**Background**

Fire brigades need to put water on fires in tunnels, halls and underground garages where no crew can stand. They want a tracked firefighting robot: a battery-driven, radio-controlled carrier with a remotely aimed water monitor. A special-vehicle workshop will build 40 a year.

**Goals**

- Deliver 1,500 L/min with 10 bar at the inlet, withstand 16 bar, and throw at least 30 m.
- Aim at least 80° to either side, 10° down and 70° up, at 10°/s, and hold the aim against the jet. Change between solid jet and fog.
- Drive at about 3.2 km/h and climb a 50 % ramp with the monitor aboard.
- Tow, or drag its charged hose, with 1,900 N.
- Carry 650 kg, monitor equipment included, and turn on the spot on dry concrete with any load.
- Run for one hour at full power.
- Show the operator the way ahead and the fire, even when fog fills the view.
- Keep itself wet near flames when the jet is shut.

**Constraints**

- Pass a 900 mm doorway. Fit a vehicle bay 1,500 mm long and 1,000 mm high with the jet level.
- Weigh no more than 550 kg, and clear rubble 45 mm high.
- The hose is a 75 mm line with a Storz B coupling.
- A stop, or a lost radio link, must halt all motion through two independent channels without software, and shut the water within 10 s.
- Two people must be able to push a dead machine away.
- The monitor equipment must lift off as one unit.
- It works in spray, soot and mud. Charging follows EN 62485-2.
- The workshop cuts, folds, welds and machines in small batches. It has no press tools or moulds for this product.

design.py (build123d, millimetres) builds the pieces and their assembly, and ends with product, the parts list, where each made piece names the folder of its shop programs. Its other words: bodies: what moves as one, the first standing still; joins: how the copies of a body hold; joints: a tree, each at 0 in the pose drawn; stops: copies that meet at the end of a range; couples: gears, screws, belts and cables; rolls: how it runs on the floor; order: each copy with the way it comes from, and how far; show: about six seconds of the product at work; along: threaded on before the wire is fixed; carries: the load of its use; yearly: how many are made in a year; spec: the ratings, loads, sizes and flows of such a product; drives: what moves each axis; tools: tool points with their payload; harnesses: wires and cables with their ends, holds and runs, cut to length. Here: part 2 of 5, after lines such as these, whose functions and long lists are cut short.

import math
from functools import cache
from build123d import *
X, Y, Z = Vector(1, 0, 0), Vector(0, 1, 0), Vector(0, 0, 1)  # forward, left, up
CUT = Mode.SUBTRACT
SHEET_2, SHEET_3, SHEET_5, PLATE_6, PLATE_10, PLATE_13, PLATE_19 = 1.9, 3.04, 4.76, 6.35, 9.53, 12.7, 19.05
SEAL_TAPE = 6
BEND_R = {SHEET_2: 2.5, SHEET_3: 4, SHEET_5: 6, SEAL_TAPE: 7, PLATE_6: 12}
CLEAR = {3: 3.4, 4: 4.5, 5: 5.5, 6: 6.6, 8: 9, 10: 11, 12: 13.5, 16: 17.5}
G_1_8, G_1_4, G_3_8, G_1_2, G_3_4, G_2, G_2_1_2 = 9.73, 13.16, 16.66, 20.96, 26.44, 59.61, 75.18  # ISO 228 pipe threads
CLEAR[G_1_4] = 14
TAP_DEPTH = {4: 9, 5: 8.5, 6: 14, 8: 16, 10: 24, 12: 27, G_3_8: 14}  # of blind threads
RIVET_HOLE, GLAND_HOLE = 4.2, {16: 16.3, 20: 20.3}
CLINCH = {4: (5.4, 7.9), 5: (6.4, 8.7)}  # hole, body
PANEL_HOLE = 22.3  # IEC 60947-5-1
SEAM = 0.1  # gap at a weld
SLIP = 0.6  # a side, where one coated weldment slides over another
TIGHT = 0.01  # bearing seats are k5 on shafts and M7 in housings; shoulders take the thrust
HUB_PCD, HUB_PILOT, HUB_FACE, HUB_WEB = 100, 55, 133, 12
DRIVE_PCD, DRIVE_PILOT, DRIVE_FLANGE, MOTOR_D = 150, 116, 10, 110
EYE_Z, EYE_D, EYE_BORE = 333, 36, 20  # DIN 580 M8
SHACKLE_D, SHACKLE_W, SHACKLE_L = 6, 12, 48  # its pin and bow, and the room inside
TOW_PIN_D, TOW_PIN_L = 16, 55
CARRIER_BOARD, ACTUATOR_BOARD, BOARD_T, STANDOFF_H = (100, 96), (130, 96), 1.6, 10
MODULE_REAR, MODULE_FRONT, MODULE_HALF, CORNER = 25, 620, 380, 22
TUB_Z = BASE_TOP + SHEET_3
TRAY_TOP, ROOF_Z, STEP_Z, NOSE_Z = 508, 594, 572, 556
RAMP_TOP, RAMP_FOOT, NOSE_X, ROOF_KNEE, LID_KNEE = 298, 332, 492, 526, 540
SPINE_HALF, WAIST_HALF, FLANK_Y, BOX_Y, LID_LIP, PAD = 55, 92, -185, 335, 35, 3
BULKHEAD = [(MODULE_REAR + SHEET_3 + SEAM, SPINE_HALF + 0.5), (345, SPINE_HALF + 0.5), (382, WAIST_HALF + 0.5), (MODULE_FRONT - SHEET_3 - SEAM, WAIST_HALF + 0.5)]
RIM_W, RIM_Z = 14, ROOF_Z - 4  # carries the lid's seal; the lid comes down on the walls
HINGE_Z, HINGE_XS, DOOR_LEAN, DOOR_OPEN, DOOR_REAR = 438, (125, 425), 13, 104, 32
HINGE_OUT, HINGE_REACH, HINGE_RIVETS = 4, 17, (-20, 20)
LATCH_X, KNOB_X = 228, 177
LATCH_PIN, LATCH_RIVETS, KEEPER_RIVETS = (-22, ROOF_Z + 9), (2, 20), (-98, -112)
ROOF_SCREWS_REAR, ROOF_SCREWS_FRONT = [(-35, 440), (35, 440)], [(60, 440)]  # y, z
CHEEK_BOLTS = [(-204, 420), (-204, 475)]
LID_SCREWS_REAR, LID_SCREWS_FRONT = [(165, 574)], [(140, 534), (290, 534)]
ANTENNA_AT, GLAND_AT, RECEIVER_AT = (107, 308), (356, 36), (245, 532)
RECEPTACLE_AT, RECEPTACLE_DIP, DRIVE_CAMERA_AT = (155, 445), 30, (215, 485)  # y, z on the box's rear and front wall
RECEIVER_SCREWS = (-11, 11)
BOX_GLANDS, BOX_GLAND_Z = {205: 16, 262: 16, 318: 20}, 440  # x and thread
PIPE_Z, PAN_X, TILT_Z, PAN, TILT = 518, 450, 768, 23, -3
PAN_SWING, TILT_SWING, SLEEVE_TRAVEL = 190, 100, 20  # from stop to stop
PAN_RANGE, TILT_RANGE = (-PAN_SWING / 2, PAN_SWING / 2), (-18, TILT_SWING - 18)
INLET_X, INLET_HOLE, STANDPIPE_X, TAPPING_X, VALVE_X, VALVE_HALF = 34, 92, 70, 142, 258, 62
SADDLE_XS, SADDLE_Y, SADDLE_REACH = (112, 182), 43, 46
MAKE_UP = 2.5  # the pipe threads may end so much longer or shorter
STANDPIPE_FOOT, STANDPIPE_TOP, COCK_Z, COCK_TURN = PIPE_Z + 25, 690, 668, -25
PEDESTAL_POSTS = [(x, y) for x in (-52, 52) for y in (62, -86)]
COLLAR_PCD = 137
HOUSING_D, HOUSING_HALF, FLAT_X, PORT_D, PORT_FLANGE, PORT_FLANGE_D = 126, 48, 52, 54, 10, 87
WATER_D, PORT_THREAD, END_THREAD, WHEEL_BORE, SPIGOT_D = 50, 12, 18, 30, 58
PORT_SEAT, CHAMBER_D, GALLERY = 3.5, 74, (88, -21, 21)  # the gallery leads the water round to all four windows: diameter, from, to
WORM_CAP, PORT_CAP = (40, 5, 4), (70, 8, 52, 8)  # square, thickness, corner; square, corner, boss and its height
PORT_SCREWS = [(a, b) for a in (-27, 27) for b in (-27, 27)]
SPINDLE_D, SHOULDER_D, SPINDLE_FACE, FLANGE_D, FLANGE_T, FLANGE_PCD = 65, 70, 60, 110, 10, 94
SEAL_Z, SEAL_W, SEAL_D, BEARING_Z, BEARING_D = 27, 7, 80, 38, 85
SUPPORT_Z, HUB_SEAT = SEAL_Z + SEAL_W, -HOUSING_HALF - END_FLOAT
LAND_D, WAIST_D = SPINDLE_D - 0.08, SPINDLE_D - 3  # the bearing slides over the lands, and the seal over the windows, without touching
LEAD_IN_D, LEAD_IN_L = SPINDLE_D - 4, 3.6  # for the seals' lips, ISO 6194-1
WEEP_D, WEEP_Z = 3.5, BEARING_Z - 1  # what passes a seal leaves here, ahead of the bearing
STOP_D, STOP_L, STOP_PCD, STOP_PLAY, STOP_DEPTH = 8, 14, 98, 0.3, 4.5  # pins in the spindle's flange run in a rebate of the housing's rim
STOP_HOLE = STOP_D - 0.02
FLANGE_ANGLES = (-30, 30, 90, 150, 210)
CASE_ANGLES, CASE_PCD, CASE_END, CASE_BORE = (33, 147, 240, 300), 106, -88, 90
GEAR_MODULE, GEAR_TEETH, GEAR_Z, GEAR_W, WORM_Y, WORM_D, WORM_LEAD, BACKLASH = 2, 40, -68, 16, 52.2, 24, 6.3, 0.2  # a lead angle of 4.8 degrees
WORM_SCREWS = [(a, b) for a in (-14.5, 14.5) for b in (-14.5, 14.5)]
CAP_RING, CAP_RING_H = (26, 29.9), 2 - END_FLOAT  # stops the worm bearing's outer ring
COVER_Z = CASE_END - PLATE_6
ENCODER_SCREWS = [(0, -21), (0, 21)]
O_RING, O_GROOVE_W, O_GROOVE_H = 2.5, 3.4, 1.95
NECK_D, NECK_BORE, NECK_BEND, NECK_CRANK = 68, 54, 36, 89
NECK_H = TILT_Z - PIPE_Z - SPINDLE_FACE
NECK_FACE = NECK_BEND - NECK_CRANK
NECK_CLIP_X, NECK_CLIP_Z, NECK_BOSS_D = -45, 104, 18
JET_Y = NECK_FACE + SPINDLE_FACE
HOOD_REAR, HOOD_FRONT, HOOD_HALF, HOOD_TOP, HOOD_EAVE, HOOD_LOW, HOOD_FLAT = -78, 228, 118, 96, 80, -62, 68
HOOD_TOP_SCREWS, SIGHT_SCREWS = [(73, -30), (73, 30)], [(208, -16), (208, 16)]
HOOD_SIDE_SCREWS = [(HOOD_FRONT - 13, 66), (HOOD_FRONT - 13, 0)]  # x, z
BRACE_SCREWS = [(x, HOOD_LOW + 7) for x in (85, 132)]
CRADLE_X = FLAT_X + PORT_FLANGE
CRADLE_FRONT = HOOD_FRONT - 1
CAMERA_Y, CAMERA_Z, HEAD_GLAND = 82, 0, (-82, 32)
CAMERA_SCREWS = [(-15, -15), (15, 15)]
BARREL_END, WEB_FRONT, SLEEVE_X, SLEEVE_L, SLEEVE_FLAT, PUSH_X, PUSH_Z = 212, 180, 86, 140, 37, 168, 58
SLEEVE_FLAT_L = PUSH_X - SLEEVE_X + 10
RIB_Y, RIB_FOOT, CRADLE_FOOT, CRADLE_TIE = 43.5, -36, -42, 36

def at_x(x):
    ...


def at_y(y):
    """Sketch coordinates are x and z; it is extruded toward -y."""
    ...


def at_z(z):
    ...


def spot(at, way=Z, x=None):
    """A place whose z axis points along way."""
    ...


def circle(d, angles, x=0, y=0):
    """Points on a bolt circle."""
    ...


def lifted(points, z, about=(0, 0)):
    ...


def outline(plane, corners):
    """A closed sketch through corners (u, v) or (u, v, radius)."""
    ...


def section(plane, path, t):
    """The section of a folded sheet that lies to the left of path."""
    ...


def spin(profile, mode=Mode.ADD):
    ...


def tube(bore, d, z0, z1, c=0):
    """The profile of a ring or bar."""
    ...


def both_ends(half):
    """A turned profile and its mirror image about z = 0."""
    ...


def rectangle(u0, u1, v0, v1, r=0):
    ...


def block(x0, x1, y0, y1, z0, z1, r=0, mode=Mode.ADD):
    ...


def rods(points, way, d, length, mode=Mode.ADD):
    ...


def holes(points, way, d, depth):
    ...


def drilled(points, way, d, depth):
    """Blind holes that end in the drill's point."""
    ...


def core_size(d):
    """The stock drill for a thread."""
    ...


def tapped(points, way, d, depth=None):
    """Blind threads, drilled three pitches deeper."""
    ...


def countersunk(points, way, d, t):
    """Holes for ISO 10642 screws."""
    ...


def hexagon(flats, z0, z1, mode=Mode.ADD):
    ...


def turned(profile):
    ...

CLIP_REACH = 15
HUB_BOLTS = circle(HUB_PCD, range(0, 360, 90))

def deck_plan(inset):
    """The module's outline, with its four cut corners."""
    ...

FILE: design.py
def make_left_tray_wall():
    with BuildPart() as wall:
        path = [(MODULE_FRONT, BOX_Y), *[c[:2] for c in deck_plan(0)[4:]], (MODULE_REAR, BOX_Y)]
        extrude(section(at_z(TUB_Z), path, SHEET_3), 80)
    return wall.part


def make_sill():
    with BuildPart() as sill:
        extrude(outline(at_y(FLANK_Y), rectangle(MODULE_REAR + SHEET_3 + SEAM, NOSE_X - 1, TUB_Z, HINGE_Z - 2)), -SHEET_3)
        holes([(x + a, FLANK_Y, HINGE_Z - HINGE_REACH) for x in HINGE_XS for a in HINGE_RIVETS], Y, RIVET_HOLE, SHEET_3)
    return sill.part


def under_lid():
    """Cuts a wall of the equipment box down to the lid's slope."""
    slope = [(LID_KNEE - 2, ROOF_Z), (MODULE_FRONT - 8, NOSE_Z + 1.5), (MODULE_FRONT - 8, NOSE_Z - 5), (MODULE_FRONT, NOSE_Z - 5), (MODULE_FRONT, ROOF_Z)]
    extrude(outline(at_y(0), slope), -MODULE_HALF, mode=CUT)
    block(MODULE_REAR, MODULE_REAR + 8, 0, MODULE_HALF, ROOF_Z - 4, ROOF_Z, mode=CUT)


def make_box_wall():
    with BuildPart() as wall:
        path = [(MODULE_FRONT, WAIST_HALF + SEAM), (MODULE_FRONT, BOX_Y), (MODULE_REAR, BOX_Y), (MODULE_REAR, SPINE_HALF + SEAM)]
        extrude(section(at_z(TUB_Z), path, SHEET_3), ROOF_Z - TUB_Z)
        under_lid()
        holes([(MODULE_REAR, y, z) for y, z in LID_SCREWS_REAR], X, CLINCH[5][0], SHEET_3)
        holes([(MODULE_FRONT, y, z) for y, z in LID_SCREWS_FRONT], -X, CLINCH[5][0], SHEET_3)
        holes([(MODULE_REAR, RECEIVER_AT[0], RECEIVER_AT[1] + a) for a in RECEIVER_SCREWS], X, CLEAR[5], SHEET_3)
        holes([(MODULE_REAR, *RECEPTACLE_AT), (MODULE_FRONT - SHEET_3, *DRIVE_CAMERA_AT)], X, PANEL_HOLE, SHEET_3)
    return wall.part


def make_box_bulkhead():
    """Parts the electronics from the pipework."""
    with BuildPart() as wall:
        extrude(section(at_z(TUB_Z), BULKHEAD, SHEET_3), ROOF_Z - TUB_Z)
        under_lid()
        for x, d in BOX_GLANDS.items():
            holes([(x, BULKHEAD[0][1], BOX_GLAND_Z)], Y, GLAND_HOLE[d], SHEET_3)
    return wall.part


LID_REAR, LID_FRONT = MODULE_REAR - SHEET_3, MODULE_FRONT + 2 * SLIP + SHEET_3  # once the lid is on, washers take up its play at the front


def make_lid():
    top, rear, front = ROOF_Z + SHEET_3, LID_REAR, LID_FRONT
    with BuildPart() as lid:
        path = [(front, NOSE_Z - LID_LIP), (front, NOSE_Z), (LID_KNEE, top), (rear, top), (rear, top - LID_LIP)]
        extrude(section(at_y(0), path, SHEET_3), 8 - MODULE_HALF)
        extrude(outline(at_z(500), [(0, 0), (0, BULKHEAD[0][1]), *BULKHEAD[1:3], (700, BULKHEAD[3][1]), (700, 0)]), 100, mode=CUT)
        extrude(section(at_x(rear + 8), [(MODULE_HALF, top - LID_LIP), (MODULE_HALF, top), (MODULE_HALF - 20, top)], SHEET_3), LID_KNEE - rear - 12)
        holes([(rear, y, z) for y, z in LID_SCREWS_REAR], X, CLEAR[5], SHEET_3)
        holes([(front, y, z) for y, z in LID_SCREWS_FRONT], -X, CLEAR[5], SHEET_3)
        holes([(*ANTENNA_AT, ROOF_Z)], Z, 10.5, SHEET_3)
    return lid.part


def box_plate(inset, top, t):
    """A plate that follows the lid's knee, so far inside the equipment box's walls."""
    slope, side = math.atan2(ROOF_Z + SHEET_3 - NOSE_Z, LID_FRONT - LID_KNEE), SHEET_3 + inset
    knee, front = LID_KNEE - (ROOF_Z + SHEET_3 - top) * math.tan(slope / 2), MODULE_FRONT - side
    low = top - (front - knee) * math.tan(slope)
    crank = [(x - side * math.tan(math.pi / 8), y + side, 6) for x, y in BULKHEAD[1:3]]
    with BuildPart() as plate:
        extrude(section(at_y(BOX_Y - side), [(front, low), (knee, top), (MODULE_REAR + side, top)], t), BOX_Y - side)
        extrude(outline(at_z(500), [(0, 0), (0, crank[0][1]), *crank, (700, crank[1][1]), (700, 0)]), 100, mode=CUT)
        if inset == SEAM:  # clears the wall's bends; the weld closes these corners
            holes([(MODULE_REAR + side, BOX_Y - side, top)], -Z, 8, t)
            holes([(front, BOX_Y - side, low)], -Z.rotate(Axis.Y, math.degrees(slope)), 8, t)
    return plate.part


def box_frame(inset, width, top, t):
    plate, opening = box_plate(inset, top, t), box_plate(inset + width, top, t)
    with BuildPart() as frame:
        add(plate)
        add(opening, mode=CUT)
    return frame.part


def make_box_rim():
    return box_frame(SEAM, RIM_W, RIM_Z, SHEET_3)


def make_lid_seal():
    return box_frame(3, 10, RIM_Z + SEAL_TAPE, SEAL_TAPE)


def make_lid_rib():
    """Keeps the lid's free edge down on the seal"""
    with BuildPart() as rib:
        extrude(outline(at_y(WAIST_HALF + RIM_W + 8), rectangle(MODULE_REAR + RIM_W + 8, LID_KNEE - 6, ROOF_Z - 30, ROOF_Z)), -SHEET_3)
    return rib.part


def make_lid_pad():
    with BuildPart() as pad:
        extrude(outline(at_z(0), [(371, 370, 3), (371, 281, 3), (444, 281, 20), (520, 233, 5), (534, 233, 3), (534, 370, 3)]), PAD)
    return pad.part


ROOF_REAR, ROOF_FRONT = MODULE_REAR + SHEET_3, MODULE_FRONT - SHEET_3
ROOF_EDGE = [(345, -SPINE_HALF), (382, -85)]  # where the roof widens round the collar


def make_roof():
    with BuildPart() as roof:
        path = [(ROOF_FRONT, TUB_Z), (ROOF_FRONT, NOSE_Z), (ROOF_KNEE, STEP_Z), (RAMP_FOOT, STEP_Z), (RAMP_TOP, ROOF_Z), (ROOF_REAR, ROOF_Z), (ROOF_REAR, TUB_Z)]
        extrude(section(at_y(0), path, SHEET_3), 200, both=True)
        plan = [(0, -SPINE_HALF), *ROOF_EDGE, (NOSE_X, ROOF_EDGE[1][1]), (NOSE_X, FLANK_Y, 7), (700, FLANK_Y),
                (700, WAIST_HALF), (382.5, WAIST_HALF), (345.5, SPINE_HALF), (0, SPINE_HALF)]
        extrude(outline(at_z(400), plan), 200, mode=Mode.INTERSECT)
        block(ROOF_FRONT - SHEET_3, ROOF_FRONT, FLANK_Y, FLANK_Y + SHEET_3 + SEAM, TUB_Z, TRAY_TOP, mode=CUT)
        holes([(ROOF_REAR, 0, PIPE_Z)], X, INLET_HOLE, SHEET_3)
        holes([(STANDPIPE_X, 0, ROOF_Z)], -Z, 29 + 2 * MAKE_UP, SHEET_3)
        holes([(PAN_X, 0, STEP_Z)], -Z, FLANGE_D + 6, SHEET_3)
        holes(lifted(COLLAR_SCREWS, STEP_Z, (PAN_X, 0)), -Z, CLINCH[4][0], SHEET_3)
        holes([(*GLAND_AT, STEP_Z)], -Z, GLAND_HOLE[16], SHEET_3)
        holes([(LATCH_X, y, ROOF_Z) for y in LATCH_RIVETS], -Z, RIVET_HOLE, SHEET_3)
        holes([(ROOF_REAR, y, z) for y, z in ROOF_SCREWS_REAR], X, CLINCH[5][0], SHEET_3)
        holes([(ROOF_FRONT, y, z) for y, z in ROOF_SCREWS_FRONT], -X, CLINCH[5][0], SHEET_3)
    return roof.part


def make_roof_cheek():
    """Closes the right flank ahead of the door, and bolts to the tray's front wall."""
    top = STEP_Z - SHEET_3
    with BuildPart() as cheek:
        extrude(section(at_z(TUB_Z), [(NOSE_X, -140), (NOSE_X, FLANK_Y), (ROOF_FRONT - SHEET_3, FLANK_Y), (ROOF_FRONT - SHEET_3, -216)], SHEET_3), top - TUB_Z)
        corners = [(ROOF_KNEE - 1, top), (ROOF_FRONT - 9, NOSE_Z - 1.7), (ROOF_FRONT - 9, TRAY_TOP - 4), (MODULE_FRONT, TRAY_TOP - 4), (MODULE_FRONT, top)]
        extrude(outline(at_y(0), corners), MODULE_HALF, mode=CUT)
        holes([(ROOF_FRONT, y, z) for y, z in CHEEK_BOLTS], -X, CLINCH[5][0], SHEET_3)
    return cheek.part


def make_door_ledge():
    """Stands out under the roof's edge; the shut door lies on it"""
    with BuildPart() as ledge:
        block(DOOR_REAR + 35, RAMP_TOP - 10, -SPINE_HALF - 18, 12 - SPINE_HALF, -SHEET_3, 0, 3)
    return ledge.part


DOOR_EDGE = [(NOSE_X - 3, STEP_Z), (RAMP_FOOT, STEP_Z), (RAMP_TOP, ROOF_Z), (DOOR_REAR + 24, ROOF_Z), (DOOR_REAR, STEP_Z), (DOOR_REAR, HINGE_Z + 4)]
DOOR = Pos(0, FLANK_Y - HINGE_OUT, HINGE_Z) * Rot(-DOOR_LEAN, 0, 0) * Pos(0, HINGE_OUT, 0)  # the panel's outer face, z up its slope
KNOB_UP = 140


def door_inside(z):
    """The y of the door panel's inner face at height z."""
    lean = math.radians(DOOR_LEAN)
    return FLANK_Y - HINGE_OUT + (z - HINGE_Z) * math.tan(lean) + (HINGE_OUT + SHEET_3) / math.cos(lean)


def make_door_panel():
    edge = [(x, (z - HINGE_Z) / math.cos(math.radians(DOOR_LEAN))) for x, z in DOOR_EDGE]
    with BuildPart() as panel:
        extrude(outline(at_y(0), [(edge[0][0], edge[-1][1]), edge[0], *[(*c, 6) for c in edge[1:-1]], edge[-1]]), -SHEET_3)
        holes([(x + a, 0, HINGE_REACH) for x in HINGE_XS for a in HINGE_RIVETS], Y, RIVET_HOLE, SHEET_3)
        holes([(KNOB_X, 0, KNOB_UP)], Y, CLEAR[5], SHEET_3)
    return panel.part


def make_door_cap():
    """The door's top and rear end; its outer edge follows the leaning panel."""
    inner, r = -SPINE_HALF - 4, BEND_R[SHEET_3]
    with BuildPart() as cap:
        extrude(section(at_y(inner), DOOR_EDGE, SHEET_3), inner - door_inside(ROOF_Z) - SEAM)
        step = door_inside(STEP_Z) + SEAM
        block(RAMP_FOOT + r, DOOR_EDGE[0][0], step, inner, STEP_Z - SHEET_3, STEP_Z)
        foot, knee = DOOR_EDGE[-1][1], STEP_Z - r - 1
        extrude(outline(at_x(DOOR_REAR), [(inner, foot), (door_inside(foot) + SEAM, foot), (door_inside(knee) + SEAM, knee), (inner, knee)]), SHEET_3)
        extrude(outline(at_z(STEP_Z), [*[(x - 2, y - 4) for x, y in ROOF_EDGE], (NOSE_X, ROOF_EDGE[1][1] - 4), (NOSE_X, inner)]), -SHEET_3, mode=CUT)
        holes([(LATCH_X, y, ROOF_Z) for y in KEEPER_RIVETS], -Z, RIVET_HOLE, SHEET_3)
    return cap.part


DOOR_KNOB = [(0, 0), (11, 0, 0.3), (11, 7), (18, 7), (18, 15, 2), (0, 15)]
COLLAR = [(FLANGE_D + 5, 0), (150, 0), (150, 5, 2), (FLANGE_D + 5, 5, 1)]
COLLAR_SCREWS = circle(COLLAR_PCD, range(45, 360, 90))


def make_door_knob():
    with BuildPart() as knob:
        spin(DOOR_KNOB)
        tapped([(0, 0, 0)], Z, 5)
    return knob.part


def make_collar():
    with BuildPart() as collar:
        spin(COLLAR)
        holes(lifted(COLLAR_SCREWS, 0), Z, CLEAR[4], 5)
    return collar.part


# ---------------------------------------------------------------- Pipework
INLET_L = VALVE_X - VALVE_HALF + 18 - INLET_X
INLET_BORE, STRAINER_SEAT, STRAINER_Z, STRAINER_RIM = 50.8, 58, 8.2, 1.5
CIRCLIP_GROOVE, CIRCLIP_T = (61, 4.5, 6.65), 2  # DIN 472 58 x 2: diameter, from, to
INLET_PIPE = [(STRAINER_SEAT, 0, 1.5), (G_2_1_2, 0, 2), (G_2_1_2, 22, 2), (70, 22), (70, INLET_L - 25, 1), (56, INLET_L - 25), (56, INLET_L - 20), (G_2, INLET_L - 20), (G_2, INLET_L, 2),
              (INLET_BORE, INLET_L, 0.5), (INLET_BORE, STRAINER_Z, 0.5), (STRAINER_SEAT, STRAINER_Z)]
OUTLET_L = PAN_X - FLAT_X - VALVE_X - VALVE_HALF + 18
PORT_SPIGOT = [(WATER_D, -3), (PORT_D - 0.1, -3, 0.5), (PORT_D - 0.1, 0), (PORT_FLANGE_D, 0, 0.5), (PORT_FLANGE_D, PORT_FLANGE, 0.5)]
OUTLET_D, MONITOR_DRAIN_X = 64, 356
OUTLET_PIPE = PORT_SPIGOT + [(OUTLET_D, PORT_FLANGE), (OUTLET_D, OUTLET_L - 25, 0.5), (56, OUTLET_L - 25), (56, OUTLET_L - 20), (G_2, OUTLET_L - 20), (G_2, OUTLET_L, 2), (WATER_D, OUTLET_L, 0.5)]
STANDPIPE_L = STANDPIPE_TOP - STANDPIPE_FOOT
STANDPIPE_HEX, STANDPIPE_ROUND = 28.575, ROOF_Z + 1 - STANDPIPE_FOOT  # it has flats above the roof
STANDPIPE = [(core_size(G_3_8), 0), (G_3_4, 0, 1.5), (G_3_4, 13), (23.5, 13), (23.5, 17), (28, 17, 1), (28, STANDPIPE_ROUND), (33.2, STANDPIPE_ROUND, 1), (33.2, STANDPIPE_L, 2),
             (core_size(G_3_8), STANDPIPE_L)]
RISER_L = 62
SPRINKLER_Z = STANDPIPE_TOP + RISER_L + 51
RISER_TUBE = tube(7, G_3_8, 0, RISER_L, 1)
PEDESTAL_H = PIPE_Z + COVER_Z - TUB_Z
PEDESTAL_POST = tube(9, 22.225, 0, PEDESTAL_H, 0.5)


def make_inlet_pipe():
    """Along z, with its x axis to the left and y up: standpipe on top, drain below, pressure transmitter on the right."""
    with BuildPart() as pipe:
        spin(INLET_PIPE)
        spin(tube(0, *CIRCLIP_GROOVE), CUT)
        holes([(0, 0, STANDPIPE_X - INLET_X)], Y, G_3_4, 35)
        for way in (-X, -Y):
            holes([(0, 0, TAPPING_X - INLET_X)], way, G_1_4, 35)
    return pipe.part


def make_pipe_saddle():
    """Takes the hose's pull into the base plate."""
    with BuildPart() as saddle:
        extrude(section(at_y(0), [(0, PIPE_Z + 50), (0, TUB_Z), (SADDLE_REACH + 13.5, TUB_Z)], PLATE_6), SADDLE_Y + 11, both=True)
        holes([(0, 0, PIPE_Z)], X, 70 + 2 * SEAM, PLATE_6)
        with BuildSketch(at_z(TUB_Z)):
            with Locations(*[(SADDLE_REACH, s * SADDLE_Y) for s in (-1, 1)]):
                SlotCenterToCenter(2 * MAKE_UP, CLEAR[8])
        extrude(amount=PLATE_6, mode=CUT)
    return saddle.part


def make_outlet_pipe():
    """Along z, with y down: a second drain empties swivel and neck behind the shut valve, on to the floor beside its opening."""
    with BuildPart() as pipe:
        spin(OUTLET_PIPE)
        holes([(0, 0, PAN_X - FLAT_X - MONITOR_DRAIN_X)], Y, G_1_4, OUTLET_D / 2)
        holes(lifted(PORT_SCREWS, 0), Z, CLEAR[6], PORT_FLANGE)
    return pipe.part


def make_standpipe():
    with BuildPart() as pipe:
        spin(STANDPIPE)
        hexagon(STANDPIPE_HEX, 0, STANDPIPE_L, Mode.INTERSECT)
        holes([(0, 0, STANDPIPE_L)], -Z, G_3_8, TAP_DEPTH[G_3_8])
        holes([(0, 0, COCK_Z - STANDPIPE_FOOT)], Y, G_1_8, 15)
    return pipe.part


def make_riser_tube():
    return turned(RISER_TUBE)


def make_pedestal_post():
    return turned(PEDESTAL_POST)


# ---------------------------------------------------------------- Swivel
SEAT_D, WORM_BORE = BEARING_D - TIGHT, 30 - TIGHT  # bearings 61813 and 7903
HOUSING = [(SEAT_D, -HOUSING_HALF - 3, 0.5), (CASE_BORE - 0.06, -HOUSING_HALF - 3, 0.5), (CASE_BORE - 0.06, -HOUSING_HALF), (HOUSING_D, -HOUSING_HALF, 0.5), (HOUSING_D, HOUSING_HALF, 1),
           (SEAT_D, HOUSING_HALF, 0.5), *both_ends([(SEAT_D, SUPPORT_Z), (SEAL_D, SUPPORT_Z, 0.8), (SEAL_D, SEAL_Z), (CHAMBER_D, SEAL_Z)])]
SUPPORT_T, SUPPORT_WEB, SUPPORT_NOTCH, NOTCH_ANGLES = BEARING_Z - SUPPORT_Z, 3.3, 9.525, (0, 60, 120)
SUPPORT_RIM = 2.4  # the gutter behind it leads to the weep hole
SUPPORT_D, RIDGE_OUT, RIDGE_IN = BEARING_D - 0.1, BEARING_D - 3, BEARING_D - 6.6
SEAL_SUPPORT = [(SPINDLE_D + 0.4, 0), (SUPPORT_D, 0), (SUPPORT_D, SUPPORT_RIM), (RIDGE_OUT, SUPPORT_RIM), (RIDGE_OUT, SUPPORT_T), (RIDGE_IN, SUPPORT_T), (RIDGE_IN, SUPPORT_WEB),
                (SPINDLE_D + 0.4, SUPPORT_WEB)]
SPINDLE_END, SPINDLE_FLOOR, WINDOW = GEAR_Z - GEAR_W / 2 + 0.5, -24, (24, 46, 10)
SPINDLE_WAIST = both_ends([(SPINDLE_D + TIGHT, -BEARING_Z), (LAND_D, 1 - BEARING_Z), (LAND_D, -SEAL_Z), (WAIST_D, 2.8 - SEAL_Z)])

SPINDLE = [(0, SPINDLE_END), (WHEEL_BORE - 0.03, SPINDLE_END, 0.8), (WHEEL_BORE - 0.03, HUB_SEAT), (LEAD_IN_D, HUB_SEAT), (SPINDLE_D + TIGHT, HUB_SEAT + LEAD_IN_L),
           *SPINDLE_WAIST, (SPINDLE_D + TIGHT, HOUSING_HALF), (SHOULDER_D, HOUSING_HALF),
           (SHOULDER_D, SPINDLE_FACE - FLANGE_T), (FLANGE_D, SPINDLE_FACE - FLANGE_T, 0.5), (FLANGE_D, SPINDLE_FACE, 0.5), (SPIGOT_D - 0.08, SPINDLE_FACE), (SPIGOT_D - 0.08, SPINDLE_FACE + 2.5, 0.5),
           (WATER_D, SPINDLE_FACE + 2.5, 1.5), (WATER_D, SPINDLE_FLOOR), (0, SPINDLE_FLOOR)]
KEY_W, KEY_L, KEY_Z, KEY_FLOOR = 8, 20, -62, 11  # DIN 6885 A 8 x 7 x 20
CASE_SCREWS = circle(CASE_PCD, CASE_ANGLES)
FLANGE_SCREWS = circle(FLANGE_PCD, FLANGE_ANGLES)
# The holes that take the stop pins: one pin has the whole rebate for the pan, and two share it for the shorter tilt.
STOP_ANGLES = {"pan": [270], "tilt": [90 + sum(TILT_RANGE) / 2 + s * (PAN_SWING - TILT_SWING) / 2 for s in (1, -1)]}
PORT_RING, NECK_RING = 58, 65  # bores of the O-rings


def o_ring_groove(place, bore):
    with Locations(place):
        add(turned(tube(bore, bore + 2 * O_GROOVE_W, -O_GROOVE_H, 0)), mode=CUT)


def stop_rebate():
    """The stop pins' way, centred on +y and open outward, so that no water or grit stays in it."""
    half = PAN_SWING / 2 + math.degrees(math.asin(STOP_D / STOP_PCD))
    fan = outline(at_z(0), [(0, 0), *circle(2 * HOUSING_D, [90 + half * k / 2 for k in range(-2, 3)])])
    with BuildSketch() as rebate:
        Circle(HOUSING_D / 2 + 5)
        Circle((STOP_PCD - STOP_D) / 2 - STOP_PLAY, mode=CUT)
        add(fan, mode=Mode.INTERSECT)
        fillet(rebate.edges().filter_by(GeomType.LINE).vertices(), 3.6)
    return rebate.sketch


def make_swivel_housing():
    with BuildPart() as housing:
        spin(HOUSING)
        spin(tube(0, *GALLERY), CUT)
        holes([(-HOUSING_D / 2, 0, 0)], X, WATER_D, HOUSING_D)
        for s in (-1, 1):
            block(s * FLAT_X, s * 70, -50, 50, -60, 60, mode=CUT)
            holes([(s * FLAT_X, 0, 0)], X * -s, PORT_D, PORT_SEAT)
            o_ring_groove(spot((s * FLAT_X, 0, 0), X * s), PORT_RING - 1)
            tapped([(s * FLAT_X, y, z) for y, z in PORT_SCREWS], X * -s, 6, PORT_THREAD)
        tapped(lifted(CASE_SCREWS, -HOUSING_HALF), Z, 6, 11)
        holes([(0, 0, s * WEEP_Z) for s in (-1, 1)], -Y, WEEP_D, HOUSING_D)
        extrude(Pos(0, 0, HOUSING_HALF) * stop_rebate(), STOP_DEPTH, -Z, mode=CUT)
    return housing.part


def make_seal_support():
    """Backs a rotary seal against the water, and bears on the bearing's outer ring only. Its notches lead leakage round to the weep hole.
    It is stressed to about 80 MPa at 16 bar and 120 at 24; 304 yields at 215."""
    with BuildPart() as support:
        spin(SEAL_SUPPORT)
        with BuildSketch(at_z(SUPPORT_WEB)):
            for angle in NOTCH_ANGLES:
                Rectangle(HOUSING_D, SUPPORT_NOTCH, rotation=angle)
        extrude(amount=SUPPORT_T, mode=CUT)
    return support.part


def make_spindle():
    with BuildPart() as spindle:
        spin(SPINDLE)
        for plane in (at_x(0), at_y(0)):
            extrude(outline(plane, rectangle(-WINDOW[0] / 2, WINDOW[0] / 2, -WINDOW[1] / 2, WINDOW[1] / 2, WINDOW[2])), SPINDLE_D, both=True, mode=CUT)
        with BuildSketch(at_x(KEY_FLOOR)):
            with Locations((0, KEY_Z)):
                SlotOverall(KEY_L, KEY_W, rotation=90)
        extrude(amount=5, mode=CUT)
        holes(lifted(FLANGE_SCREWS, SPINDLE_FACE), -Z, 6, FLANGE_T)
        holes(lifted(circle(STOP_PCD, STOP_ANGLES["pan"] + STOP_ANGLES["tilt"]), SPINDLE_FACE), -Z, STOP_HOLE, FLANGE_T)
        tapped([(0, 0, SPINDLE_END)], Z, 10, END_THREAD)
    return spindle.part


WHEEL_PITCH_R = GEAR_TEETH * WORM_LEAD / math.tau
WHEEL_D = 2 * WHEEL_PITCH_R + 3.5 * GEAR_MODULE
WHEEL_BLANK = [(WHEEL_BORE, -GEAR_W / 2, 0.5), (WHEEL_D, -GEAR_W / 2), (WHEEL_D, GEAR_W / 2), (SHOULDER_D, GEAR_W / 2), (SHOULDER_D, HUB_SEAT - GEAR_Z, 0.5), (WHEEL_BORE, HUB_SEAT - GEAR_Z, 0.5)]
KEYWAY_TOP = 18.3


def tooth_gap(z):
    """The room that the worm's thread, with its backlash and tip clearance, sweeps out of the wheel at height z."""
    crest, slope = WORM_D / 2 + 1.25 * GEAR_MODULE, math.tan(math.radians(20))
    root = WORM_Y - math.sqrt(crest ** 2 - z ** 2)

    def swept(r, roll, side):
        u = WORM_Y - r * math.cos(roll)
        flank = WORM_LEAD / 4 + BACKLASH / 2 - (math.hypot(u, z) - WORM_D / 2) * slope + side * WORM_LEAD * math.atan2(z, u) / math.tau
        return roll + (flank - r * math.sin(roll)) / WHEEL_PITCH_R

    def edge(r, side):
        reach = math.acos(root / r)
        return circle(2 * r, [side * math.degrees(max(swept(r, reach * k / 40, side) for k in range(-40, 41)))])[0]

    flanks = [[edge(root + (WHEEL_D / 2 + 0.3 - root) * k / 5, side) for k in range(6)] for side in (-1, 1)]
    with BuildSketch(at_z(z)) as gap:
        with BuildLine():
            for points in flanks:
                Spline(*points)
            for k in (0, -1):
                Line(flanks[0][k], flanks[1][k])
        make_face()
    return gap.sketch


def make_worm_wheel():
    """Throated, so that it meets the worm along lines: 220 MPa at 45 Nm and 255 at 60, where CuSn12 bears 425."""
    with BuildPart() as gap:
        loft([tooth_gap((GEAR_W + 1) * k / 6) for k in range(-3, 4)])
    with BuildPart() as wheel:
        spin(WHEEL_BLANK)
        Torus(WORM_Y, WORM_D / 2 - GEAR_MODULE, mode=CUT)
        with PolarLocations(0, GEAR_TEETH, 180 / GEAR_TEETH):
            add(gap.part, mode=CUT)
        block(0, KEYWAY_TOP, -KEY_W / 2, KEY_W / 2, -10, 22, mode=CUT)
    return wheel.part


WORM_ROOT, WORM_TIP, WORM_HALF = WORM_D - 2.5 * GEAR_MODULE, WORM_D + 2 * GEAR_MODULE, 17
WORM_SEAT, WORM_RELIEF, WORM_COLLAR, TANG = FLAT_X - 9, WORM_HALF + 10, 19.6, (4, 6)
WORM_BLANK = both_ends([(WORM_TIP, WORM_HALF), (WORM_ROOT - 0.2, WORM_HALF), (WORM_ROOT - 0.2, WORM_RELIEF), (WORM_COLLAR, WORM_RELIEF), (WORM_COLLAR, WORM_SEAT),
                        (17 + TIGHT, WORM_SEAT), (17 + TIGHT, WORM_SEAT + 7, 0.5), (0, WORM_SEAT + 7)])
WORM_GAP = WORM_LEAD / 2 - 2.5 * GEAR_MODULE * math.tan(math.radians(20))  # width of the groove's floor


def make_worm():
    """One start, right-handed; at z = 0 the groove is on the +x side."""
    flare = WORM_GAP / 2 + 5 * math.tan(math.radians(20))
    with BuildPart() as groove:
        gap = outline(Plane.XZ, [(WORM_ROOT / 2, -WORM_GAP / 2), (WORM_ROOT / 2 + 5, -flare), (WORM_ROOT / 2 + 5, flare), (WORM_ROOT / 2, WORM_GAP / 2)])
        sweep(gap, Edge.make_helix(WORM_LEAD, WORM_LEAD, WORM_D / 2), is_frenet=True)
    with BuildPart() as worm:
        spin(WORM_BLANK)
        for k in range(-4, 4):
            with Locations((0, 0, k * WORM_LEAD)):
                add(groove.part, mode=CUT)
        block(-10, 10, -TANG[0] / 2, TANG[0] / 2, WORM_SEAT + 7 - TANG[1], WORM_SEAT + 7, mode=CUT)  # for the gearmotor's tang
    return worm.part


CASE_TOP = WORM_Y + 20


def case_outline(z, t):
    rods([(0, 0, z)], Z, HOUSING_D, t)
    block(-FLAT_X, FLAT_X, -70, 0, z, z + t, mode=Mode.INTERSECT)
    block(-FLAT_X, FLAT_X, 0, CASE_TOP, z, z + t)


def make_gear_case():
    depth = -HOUSING_HALF - CASE_END
    with BuildPart() as case:
        case_outline(CASE_END, depth)
        holes([(0, 0, CASE_END)], Z, CASE_BORE, depth)
        holes([(-FLAT_X, WORM_Y, GEAR_Z)], X, WORM_BORE, 2 * FLAT_X)
        holes(lifted(CASE_SCREWS, CASE_END), Z, CLEAR[6], depth)
        for s in (-1, 1):
            tapped([(s * FLAT_X, WORM_Y + a, GEAR_Z + b) for a, b in WORM_SCREWS], X * -s, 4)
    return case.part


def cover_holes():
    holes([(0, 0, 0)], Z, 22, PLATE_6)
    holes(lifted(CASE_SCREWS, 0), Z, CLEAR[6], PLATE_6)
    holes(lifted(ENCODER_SCREWS, 0), Z, 4, PLATE_6)
    holes([(0, 3.5 - CASE_BORE / 2, 0)], Z, 7, PLATE_6)  # at the gear case's lowest point: lets out water and spent grease


def make_gear_cover():
    with BuildPart() as cover:
        case_outline(0, PLATE_6)
        cover_holes()
    return cover.part


def make_pedestal_plate():
    """The pan unit's gear cover, which stands on four posts."""
    with BuildPart() as plate:
        block(-65, 65, -75, 99, 0, PLATE_6, 13)
        cover_holes()
        holes([(-x, -y, 0) for x, y in PEDESTAL_POSTS], Z, CLEAR[8], PLATE_6)
    return plate.part


WHEEL_WASHER = tube(10.5, 44, -4, 0, 0.3)


def make_wheel_washer():
    return turned(WHEEL_WASHER)


def make_worm_cap():
    square, t, corner = WORM_CAP
    with BuildPart() as cap:
        block(-square / 2, square / 2, -square / 2, square / 2, 0, t, corner)
        spin(tube(*CAP_RING, -CAP_RING_H, 0))
        holes(lifted(WORM_SCREWS, 0), Z, CLEAR[4], t)
        holes([(0, 0, 0)], Z, 6, t)  # for the grease nipple
    return cap.part


def make_port_cap():
    square, corner, boss, high = PORT_CAP
    with BuildPart() as cap:
        block(-square / 2, square / 2, -square / 2, square / 2, 0, PORT_FLANGE, corner)
        rods([(0, 0, -3)], Z, PORT_D - 0.1, 3)
        rods([(0, 0, PORT_FLANGE)], Z, boss, high)
        holes(lifted(PORT_SCREWS, 0), Z, CLEAR[6], PORT_FLANGE)
    return cap.part


# ---------------------------------------------------------------- Neck and head
NECK_ENDS = [spot((0, 0, 0), -Z, -X), spot((0, NECK_FACE, NECK_H), Y, -X)]  # z out of each flange, y away from the bend
SPOT_FACE_D, SPOT_FACE_PCD = 40, 121


def neck_run(d):
    """The waterway's S-bend as a solid of diameter d."""
    big = NECK_CRANK - NECK_BEND
    with BuildPart() as run:
        with BuildLine(Plane.YZ):
            JernArc((0, 0), (0, 1), NECK_BEND, 90)
            JernArc((-NECK_BEND, NECK_BEND), (-1, 0), big, -90)
            Line((-NECK_CRANK, NECK_CRANK), (-NECK_CRANK, NECK_H - NECK_BEND))
            JernArc((-NECK_CRANK, NECK_H - NECK_BEND), (0, 1), NECK_BEND, -90)
        with BuildSketch():
            Circle(d / 2)
        sweep()
    return run.part


def neck_casting():
    """The outside as cast. The flanges' backs are drafted from the parting at x = 0."""
    with BuildPart() as flange:
        rods([(0, 0, 0)], -Z, FLANGE_D, FLANGE_T + 4)
        extrude(outline(at_y(0), [(60, 0), (-60, 0), (-60, -FLANGE_T - 1.8), (0, -FLANGE_T - 3.2), (60, -FLANGE_T - 1.8)]), 60, both=True, mode=Mode.INTERSECT)
        revolve(outline(Plane.XZ, [(0, -FLANGE_T), (40, -FLANGE_T), (40, -FLANGE_T - 2), (34.5, -FLANGE_T - 5.5, 10), (28, -FLANGE_T - 14), (0, -FLANGE_T - 14)]), Axis.Z)  # blend into the pipe
    run = neck_run(NECK_D)
    with BuildPart() as neck:
        add(run)
        with Locations(*NECK_ENDS):
            add(flange.part)
        with Locations(spot((NECK_CLIP_X + 17, -NECK_CRANK, NECK_CLIP_Z), -X)):
            Cone(11, NECK_BOSS_D / 2, 17, align=(Align.CENTER, Align.CENTER, Align.MIN))  # boss for the cable clip
        fillet(neck.edges().filter_by(GeomType.BSPLINE).filter_by_position(Axis.Z, NECK_CLIP_Z - 12, NECK_CLIP_Z + 12), 3)
    return neck.part


def make_neck():
    outside, bore = neck_casting(), neck_run(NECK_BORE)
    with BuildPart() as cuts:
        rods([(0, 0, 0)], -Z, SPIGOT_D, 3)
        spin(tube(NECK_RING - 1, NECK_RING - 1 + 2 * O_GROOVE_W, -O_GROOVE_H, 0))
        rods(lifted(FLANGE_SCREWS, 0), -Z, CLEAR[6], FLANGE_T)
        rods(lifted(circle(SPOT_FACE_PCD, FLANGE_ANGLES), -FLANGE_T), -Z, SPOT_FACE_D, 4)
    with BuildPart() as neck:
        add(outside)
        add(bore, mode=CUT)
        with Locations(*NECK_ENDS):
            add(cuts.part, mode=CUT)
        tapped([(NECK_CLIP_X, -NECK_CRANK, NECK_CLIP_Z)], X, 5)
    return neck.part


BARREL_L, BARREL_D = BARREL_END - FLAT_X, 57.9
WEB, WEB_T, WEB_HUB, VANE, VANES = WEB_FRONT - FLAT_X, 13, 16, 3, 3
BARREL = PORT_SPIGOT + [(BARREL_D, PORT_FLANGE), (BARREL_D, BARREL_L - 3), (BARREL_D - 2.4, BARREL_L),
                        (WATER_D, BARREL_L, 1.5), (WATER_D, WEB), (0, WEB), (0, WEB - WEB_T), (WATER_D, WEB - WEB_T)]
# The ring orifice has 707 mm2, the windows ahead of it 1520. The DN50 waterway and the strainer take 35 % of the pressure at the coupling:
# 10 bar there gives 1500 L/min at 35 m/s and 880 N of recoil, and the rated 16 bar gives 1900 L/min at 45 m/s and 1400 N.
BAFFLE_D, BAFFLE_HEAD = 40, 48
BAFFLE_THREAD, BAFFLE_RELIEF, BAFFLE_STEM = 10, 7.7, 15
BAFFLE_L = BARREL_END + 11 - WEB_FRONT
BAFFLE = [(0, -13), (BAFFLE_THREAD, -13, 1), (BAFFLE_THREAD, -2.5), (BAFFLE_RELIEF, -2.5), (BAFFLE_RELIEF, 0), (BAFFLE_STEM, 0), (BAFFLE_STEM, BAFFLE_L - 36),
          (BAFFLE_D, BAFFLE_L - 16), (BAFFLE_D, BAFFLE_L - 7), (BAFFLE_HEAD, BAFFLE_L - 3), (BAFFLE_HEAD, BAFFLE_L, 0.5), (0, BAFFLE_L)]
BAFFLE_KEY, BAFFLE_KEY_DEPTH = 6, 7
# The sleeve rides on the hard-anodised barrel on two PTFE guide rings, 83 apart in every position, and clears it by 0.3 elsewhere.
# Pushed 58 off its axis, it would lock at a friction of 0.7; the rings have 0.1, or 0.25 with soot.
SLEEVE_BORE, SLEEVE_ROD, WIPER_D, WIPER_W, GUIDE_RING_T, GUIDE_RING_W = 58.5, 58, 68, 7, 1.5, 9.7
GUIDE_GROOVES = [(SLEEVE_ROD + 2 * GUIDE_RING_T, z, z + GUIDE_RING_W + 0.2) for z in (10, 93)]  # diameter, from, to
SLEEVE_GROOVE = (62.3, 87, 87 + O_GROOVE_W)  # squeezes the O-ring by 12 %
SLEEVE = [(WIPER_D - TIGHT, 0, 0.5), (76, 0, 1), (76, SLEEVE_L, 2), (68, SLEEVE_L), (SLEEVE_BORE, SLEEVE_L - 10), (SLEEVE_BORE, WIPER_W, 0.5), (WIPER_D - TIGHT, WIPER_W)]


def web_windows():
    """The water's way between the vanes that carry the baffle."""
    with BuildSketch() as windows:
        Circle(WATER_D / 2 - 0.1)
        Circle(WEB_HUB / 2, mode=CUT)
        with PolarLocations(WATER_D / 2, VANES):
            Rectangle(WATER_D, VANE, mode=CUT)
        fillet(windows.vertices(), 5.2)
    return windows.sketch


def make_nozzle_barrel():
    with BuildPart() as barrel:
        spin(BARREL)
        holes(lifted(PORT_SCREWS, 0), Z, CLEAR[6], PORT_FLANGE)
        extrude(Pos(0, 0, WEB) * web_windows(), WEB_T, -Z, mode=CUT)
        holes([(0, 0, WEB)], -Z, BAFFLE_THREAD, WEB_T)
    return barrel.part


def make_baffle():
    """Tightened to 12 Nm, and taken out, with a hexagon key through the sleeve's mouth."""
    with BuildPart() as baffle:
        spin(BAFFLE)
        drilled([(0, 0, BAFFLE_L)], -Z, BAFFLE_KEY - 0.1, BAFFLE_KEY_DEPTH + 3)
        hexagon(BAFFLE_KEY, BAFFLE_L - BAFFLE_KEY_DEPTH, BAFFLE_L, CUT)
    return baffle.part


def make_guide_ring():
    """A split strip"""
    with BuildPart() as ring:
        spin(tube(SLEEVE_ROD, SLEEVE_ROD + 2 * GUIDE_RING_T, 0, GUIDE_RING_W))
        block(0, SLEEVE_ROD, -1.5, 1.5, 0, GUIDE_RING_W, mode=CUT)
    return ring.part


def make_nozzle_sleeve():
    with BuildPart() as sleeve:
        spin(SLEEVE)
        for groove in (*GUIDE_GROOVES, SLEEVE_GROOVE):
            spin(tube(0, *groove), CUT)
        block(-20, 20, SLEEVE_FLAT, 40, 0, SLEEVE_FLAT_L, mode=CUT)
        holes([(0, SLEEVE_FLAT, PUSH_X - SLEEVE_X)], -Y, 5, 10)
    return sleeve.part


HOOD_PATH = [(HOOD_HALF, HOOD_LOW), (HOOD_HALF, HOOD_EAVE), (HOOD_FLAT, HOOD_TOP)]


def make_hood():
    with BuildPart() as hood:
        extrude(section(at_x(HOOD_REAR), HOOD_PATH + [(-y, z) for y, z in HOOD_PATH[::-1]], SHEET_3), HOOD_FRONT - HOOD_REAR)
        extrude(outline(at_y(0), rectangle(HOOD_REAR - 10, HOOD_FRONT, HOOD_LOW, HOOD_TOP + 10, 5)), HOOD_HALF, both=True, mode=Mode.INTERSECT)
        extrude(outline(at_y(0), [(HOOD_REAR, 52), (62, -6, 4), (62, HOOD_LOW, 5), (72, HOOD_LOW), (HOOD_REAR, HOOD_LOW - 10)]), HOOD_HALF, mode=CUT)  # clears the neck
        extrude(outline(at_y(0), [(HOOD_REAR, -22), (HOOD_REAR + 30, HOOD_LOW), (HOOD_REAR, HOOD_LOW)]), -HOOD_HALF, mode=CUT)
        holes(lifted(HOOD_TOP_SCREWS + SIGHT_SCREWS, HOOD_TOP), -Z, CLEAR[4], SHEET_3)
        holes([(x, -HOOD_HALF, z) for x, z in HOOD_SIDE_SCREWS + BRACE_SCREWS], Y, CLEAR[4], 2 * HOOD_HALF)
    return hood.part


def make_hood_brace():
    """Ties the hood's lower edges together under the nozzle."""
    side, low, high = HOOD_HALF - SHEET_3, HOOD_LOW - 6, HOOD_LOW + 16
    rear, front = BRACE_SCREWS[0][0] - 15, BRACE_SCREWS[1][0] + 10
    with BuildPart() as brace:
        extrude(section(at_x(rear), [(-side, high), (-side, low), (side, low), (side, high)], SHEET_2), front - rear)
        block(rear + 30, front + 20, 16 - side, side - 16, low, high, 10, CUT)
        holes([(x, -side, z) for x, z in BRACE_SCREWS], Y, CLINCH[4][0], 2 * side)
    return brace.part


def make_cradle():
    """Bolted on with the nozzle; carries the sleeve's actuator, the cameras and the hood."""
    top, side = HOOD_TOP - SHEET_3, HOOD_HALF - SHEET_3
    with BuildPart() as cradle:
        extrude(section(at_y(JET_Y), [(CRADLE_FRONT, 0), (CRADLE_FRONT, top), (CRADLE_X, top), (CRADLE_X, CRADLE_FOOT)], SHEET_2), 45, both=True)
        extrude(outline(at_x(CRADLE_X), rectangle(HEAD_GLAND[0] - 17, 0, HEAD_GLAND[1] - 19, HEAD_GLAND[1] + 19, 5)), SHEET_2)
        face = [(side - 6, HOOD_LOW, 4), (side - 6, 77), (70, 86)]
        extrude(outline(at_x(CRADLE_FRONT), face + [(-c[0], *c[1:]) for c in face[::-1]]), -SHEET_2)
        extrude(section(at_z(-12), [(CRADLE_FRONT - 24, -side), (CRADLE_FRONT, -side), (CRADLE_FRONT, side), (CRADLE_FRONT - 24, side)], SHEET_2), 86.5)
        holes([(CRADLE_X, JET_Y, 0)], X, 59, SHEET_2)
        holes([(CRADLE_X, JET_Y + y, z) for y, z in PORT_SCREWS + [(0, PUSH_Z)]], X, CLEAR[6], SHEET_2)
        holes([(CRADLE_X, *HEAD_GLAND)], X, GLAND_HOLE[16], SHEET_2)
        holes([(CRADLE_X, JET_Y + s * CRADLE_TIE, CRADLE_FOOT + 6) for s in (-1, 1)], X, 6, SHEET_2)  # for cable ties
        holes([(PUSH_X, JET_Y, top)], -Z, 12, SHEET_2)  # for the key
        holes([(CRADLE_FRONT, JET_Y, 0)], -X, 88, SHEET_2)
        holes([(CRADLE_FRONT, s * CAMERA_Y, CAMERA_Z) for s in (-1, 1)], -X, 27, SHEET_2)
        holes([(CRADLE_FRONT, s * CAMERA_Y + y, CAMERA_Z + z) for s in (-1, 1) for y, z in CAMERA_SCREWS], -X, CLEAR[4], SHEET_2)
        holes(lifted(HOOD_TOP_SCREWS + SIGHT_SCREWS, top), -Z, CLINCH[4][0], SHEET_2)
        holes([(x, -side, z) for x, z in HOOD_SIDE_SCREWS], Y, CLINCH[4][0], 2 * side)
    return cradle.part


def make_cradle_rib():
    """Two of them brace the cradle's web, top and front"""
    rear, front, top = CRADLE_X + SHEET_2, CRADLE_FRONT - SHEET_2 - SEAM, HOOD_TOP - SHEET_3 - SHEET_2
    with BuildPart() as rib:
        corners = [(rear, RIB_FOOT), (rear, top - 4), (rear + 4, top), (front - 4, top), (front, top - 4), (front, 45), (front - 10, 45, 3), (front - 30, 70, 10), (126, 70, 20), (108, RIB_FOOT, 4)]
        extrude(outline(at_y(0), corners), SHEET_2 / 2, both=True)
    return rib.part


def make_sight():
    with BuildPart() as sight:
        block(-12, 12, -26, 26, 0, SHEET_5, 4)
        countersunk([(0, y, SHEET_5) for _, y in SIGHT_SCREWS], -Z, 4, SHEET_5)
    return sight.part


# ---------------------------------------------------------------- Standard parts
FLATS = {4: 7, 5: 8, 6: 10, 8: 13, 10: 16, 12: 18, 16: 24}
NUT_M10_H = 8.4


def make_screw(standard, d, length):
    with BuildPart() as screw:
        spin([(0, -length), (d, -length, 0.1 * d), (d, 0), (0, 0)])
        if standard == "ISO4017":
            high = {10: 6.4, 12: 7.5}[d]
            hexagon(FLATS[d], 0, high)
            spin([(FLATS[d], high), (2 * FLATS[d], high), (2 * FLATS[d], high - 0.29 * FLATS[d])], CUT)
        elif standard == "ISO4762":
            spin([(0, 0), (across := {3: 5.5, 4: 7, 5: 8.5, 6: 10, 8: 13, 12: 18}[d], 0), (across, d, 0.08 * d), (0, d)])
            hexagon({3: 2.5, 4: 3, 5: 4, 6: 5, 8: 6, 12: 10}[d], 0.45 * d, d, CUT)
        else:
            key = {3: 2, 4: 2.5, 5: 3, 6: 4, 8: 5, 10: 6}[d]
            if standard == "ISO7380":
                across = {3: 5.7, 4: 7.6, 5: 9.5, 6: 10.5, 8: 14, 10: 17.5}[d]
                revolve(outline(Plane.XZ, [(0, 0), (across / 2, 0), (across / 2, 0.3 * d, 0.3 * d), (0.38 * d, 0.55 * d), (0, 0.55 * d)]), Axis.Z)
                hexagon(key, 0.15 * d, d, CUT)
            else:
                spin([(0, -0.62 * d), (d, -0.62 * d), (2.24 * d, 0), (0, 0)])
                hexagon(key, -0.44 * d, 0, CUT)
    return screw.part


LOCK_SCREW_L, LOCK_TIP = 25, 2.5


def make_locking_screw():
    """DIN 564 M10, with a 90 degree point."""
    with BuildPart() as screw:
        spin([(0, -LOCK_SCREW_L), (10, -LOCK_SCREW_L, (10 - LOCK_TIP) / 2), (10, 0), (0, 0)])
        hexagon(FLATS[10], 0, 6.4)
    return screw.part


def make_pole_bolt():
    """z = 0 under its captive spring washer."""
    with BuildPart() as bolt:
        spin([(0, -14), (8, -14, 0.8), (8, 0), (18, 0), (18, 1.4), (FLATS[8], 2), (0, 2)])
        hexagon(FLATS[8], 2, 7.3)
    return bolt.part


def make_stop_pin():
    return turned(tube(0, STOP_D, 0, STOP_L, 0.8))


def make_grease_nipple():
    """DIN 71412 A M6."""
    with BuildPart() as nipple:
        spin([(0, -4.8), (6, -4.8, 0.5), (6, 3), (4.5, 5.5), (6.5, 7), (6.5, 8.5), (4, 10.5), (0, 10.5)])
        hexagon(7, 0, 3)
    return nipple.part


def make_nut(d, flats, high):
    with BuildPart() as nut:
        hexagon(flats, 0, high)
        holes([(0, 0, 0)], Z, d, high)
    return nut.part


def make_ring(bore, d, width):
    """A washer or a shaft seal."""
    return turned(tube(bore, d, 0, width))


def make_inner_ring(number, bore, race, d, width):
    return make_ring(bore, race, width)


def make_outer_ring(number, bore, race, d, width):
    return turned([(race + 0.06, 0.3), (d - 7, 0.3), (d - 7, 0), (d, 0), (d, width), (d - 7, width), (d - 7, width - 0.3), (race + 0.06, width - 0.3)])


def make_o_ring(bore):
    with BuildPart() as ring:
        Torus((bore + O_RING) / 2, O_RING / 2)
    return ring.part


def make_clinch_nut(d):
    hole, body = CLINCH[d]
    return turned([(d, -0.9), (hole, -0.9), (hole, 0), (body, 0), (body, 2), (d, 2)])


def make_blind_clinch_nut():
    """Its knurled ring presses the sheet into an undercut of the shank; both are drawn plain"""
    hole, body = CLINCH[5]
    return turned([(5, -0.9), (hole, -0.9), (hole, 0), (body, 0), (body, 2), (6.2, 2), (6.2, 10.3, 1), (0, 10.3), (0, 8.9), (5, 8.9)])


CLIP_WIRE, CLIP_AT = 4, TOW_PIN_L - 8


def make_tow_pin():
    """ISO 2341 B."""
    with BuildPart() as pin:
        spin([(0, -TOW_PIN_L), (TOW_PIN_D, -TOW_PIN_L, 2), (TOW_PIN_D, 0), (25, 0), (25, 4.5, 1.6), (0, 4.5)])
        holes([(-TOW_PIN_D / 2, 0, -CLIP_AT)], X, CLIP_WIRE + 0.1, TOW_PIN_D)
    return pin.part


def make_spring_clip():
    """DIN 11024: the straight leg lies along x, the bowed one round the pin."""
    with BuildPart() as clip:
        with BuildLine():
            FilletPolyline((-20, 0), (40, 0), (40, 18), (24, 18), (10, 5), (0, 11.4), (-10, 5), (-19, 11), radius=5)
        with BuildSketch(at_x(-20)):
            Circle(CLIP_WIRE / 2)
        sweep()
    return clip.part


def make_rivet():
    return turned([(0, -7.4), (7, -7.4, 2), (7, -5.04), (4, -5.04), (4, 0), (7, 0), (7, 2.4, 2), (0, 2.4)])


def make_key():
    with BuildPart() as key:
        with BuildSketch(at_x(0)):
            SlotOverall(KEY_L, KEY_W, rotation=90)
        extrude(amount=7)
    return key.part


def make_board_spacer():
    with BuildPart() as spacer:
        hexagon(5.5, 0, STANDOFF_H)
        rods([(0, 0, 0)], -Z, 3, 8)
        holes([(0, 0, STANDOFF_H)], -Z, 3, 7)
    return spacer.part


def make_ring_nut():
    """DIN 582 M10."""
    with BuildPart() as nut:
        spin([(0, 0), (25, 0), (21, 12), (0, 12)])
        with Locations(spot((0, 0, 23), Y)):
            Torus(17.5, 5)
        holes([(0, 0, 0)], Z, 10, 14)
    return nut.part


def make_eye_bolt():
    """DIN 580 M8."""
    with BuildPart() as bolt:
        spin([(0, -13), (8, -13, 0.8), (8, 0), (20, 0), (17, 6), (0, 6)])
        with Locations(spot((0, 0, EYE_D / 2), Y)):
            Torus((EYE_D + EYE_BORE) / 4, (EYE_D - EYE_BORE) / 4)
    return bolt.part


SHACKLE_OUT = SHACKLE_W / 2 + SHACKLE_D


def make_shackle_bow():
    """Its pin lies along x and screws into the eye at -x."""
    leg, foot = (SHACKLE_W + SHACKLE_D) / 2, (SHACKLE_W - SHACKLE_D) / 2 - SHACKLE_L
    with BuildPart() as bow:
        with BuildLine(Plane.XZ):
            Line((leg, 0), (leg, foot))
            ThreePointArc((leg, foot), (0, foot - leg), (-leg, foot))
            Line((-leg, foot), (-leg, 0))
        with BuildSketch(), Locations((leg, 0)):
            Circle(SHACKLE_D / 2 - 0.1)
        sweep()
        rods([(-SHACKLE_OUT, 0, 0), (SHACKLE_W / 2, 0, 0)], X, 2.2 * SHACKLE_D, SHACKLE_D)
        holes([(0, 0, 0)], X, SHACKLE_D + 0.4, SHACKLE_OUT)
        holes([(0, 0, 0)], -X, SHACKLE_D, SHACKLE_OUT)
    return bow.part


def make_shackle_pin():
    with BuildPart() as pin:
        rods([(-SHACKLE_OUT, 0, 0)], X, SHACKLE_D, 2 * SHACKLE_OUT)
        rods([(SHACKLE_OUT, 0, 0)], X, 10, 2)
        extrude(outline(at_y(0), rectangle(SHACKLE_OUT + 1, SHACKLE_OUT + 12, -4.5, 4.5, 2)), 1.5, both=True)
        holes([(SHACKLE_OUT + 7.5, -1.5, 0)], Y, 3, 3)
    return pin.part


def make_gland(d, bore, flats, high):
    """Its cap closes the seal; one that has a hole for each cable is drawn with a single bore"""
    neck, cap = 0.8 * flats, 1.12 * flats
    with BuildPart() as gland:
        spin([(bore, -8), (d, -8), (d, 1), (neck, 2), (neck, 5.5), (cap, 5.5), (cap, 0.76 * high), (neck, high), (bore, high)])
        hexagon(flats, 0, 3.5)
        holes([(0, 0, 0)], Z, bore, 4)
    return gland.part


TIE_H = 4.5


def make_tie_mount():
    """The bundle runs along x, over a bridge for the tie."""
    with BuildPart() as mount:
        block(-9.5, 9.5, -9.5, 9.5, 0, 1.5, 2)
        block(-5, 5, -3, 3, 1.5, TIE_H)
        block(-2.6, 2.6, -3, 3, 1.5, 3.3, mode=CUT)
    return mount.part


CLIP_WALL = 3


def make_cable_clip(d):
    """A lined P-clip for a cable of diameter d, which runs along x."""
    with BuildPart() as clip:
        block(-6, 6, -6, CLIP_REACH, 0, 2)
        rods([(-6, CLIP_REACH, d / 2 + CLIP_WALL)], X, d + 2 * CLIP_WALL - 0.4, 12)
        holes([(-6, CLIP_REACH, d / 2 + CLIP_WALL)], X, d + 0.2, 12)
        holes([(0, 0, 0)], Z, 5.3, 2)
    return clip.part


# ---------------------------------------------------------------- Wheel drive: z outward from the drive plate
MOTOR_END, BRAKE_END = -127, -160
SUN_END, PILOT_END, HUB_END, PUSH_PIN = 70, HUB_FACE + HUB_WEB + 0.5, 158, 12


def make_reducer_case():
    with BuildPart() as case:
        spin([(30.1, -PLATE_13), (DRIVE_PILOT - 0.1, -PLATE_13, 1), (DRIVE_PILOT - 0.1, 0), (168, 0), (168, DRIVE_FLANGE, 1), (130, DRIVE_FLANGE), (130, 112, 2), (80.1, 112), (80.1, SUN_END), (30.1, SUN_END)])
        holes(lifted(circle(DRIVE_PCD, range(0, 360, 60)), 0), Z, CLEAR[8], DRIVE_FLANGE)
    return case.part


def make_reducer_flange():
    with BuildPart() as flange:
        spin([(0, SUN_END + 0.1), (80, SUN_END + 0.1), (80, 113), (124, 113), (124, HUB_FACE, 1), (HUB_PILOT - 0.06, HUB_FACE), (HUB_PILOT - 0.06, PILOT_END, 0.5), (0, PILOT_END)])
        holes(lifted(HUB_BOLTS, HUB_FACE), -Z, 12, 20)
        holes([(0, 0, PILOT_END)], -Z, PUSH_PIN + 0.1, PILOT_END - SUN_END)
    return flange.part


def make_reducer_disconnect():
    """The hub's bright, knurled cap. A quarter turn pushes the sun out of mesh: the sprocket then runs free of motor and brake, so that
    two people can roll a dead robot away (about 500 N). Its cam, spring and detents are inside the unit"""
    with BuildPart() as cap:
        spin(tube(0, HUB_PILOT - 0.2, PILOT_END + 0.1, HUB_END, 1.5))
        rods([(0, 0, SUN_END + 0.1)], Z, PUSH_PIN, PILOT_END - SUN_END)
        for s in (-1, 1):
            holes([(s * HUB_PILOT / 2, 0, (PILOT_END + HUB_END) / 2)], X * -s, 5, 6)  # for a pin spanner, when the gears are under load
    return cap.part


def make_reducer_sun():
    return turned([(19, -12), (30, -12), (30, SUN_END), (0, SUN_END), (0, 20), (19, 20)])


def make_motor_stator():
    return turned([(19.1, MOTOR_END), (MOTOR_D, MOTOR_END, 3), (MOTOR_D, -PLATE_13), (19.1, -PLATE_13), (19.1, -26), (61, -26), (61, -114), (19.1, -114)])


def make_motor_rotor():
    return turned([(0, -170), (19, -170), (19, -112), (60, -112), (60, -28), (19, -28), (19, 19), (0, 19)])


def make_motor_brake():
    return turned(tube(19.4, 100, BRAKE_END, MOTOR_END, 2))


def make_motor_encoder():
    return turned([(0, -180), (58, -180, 2), (58, BRAKE_END), (19.4, BRAKE_END), (19.4, -171), (0, -171)])

# ---------------------------------------------------------------- Electrical units
FOOT, LUG = 4, 2  # thickness of their mounting feet, and room for cable lugs
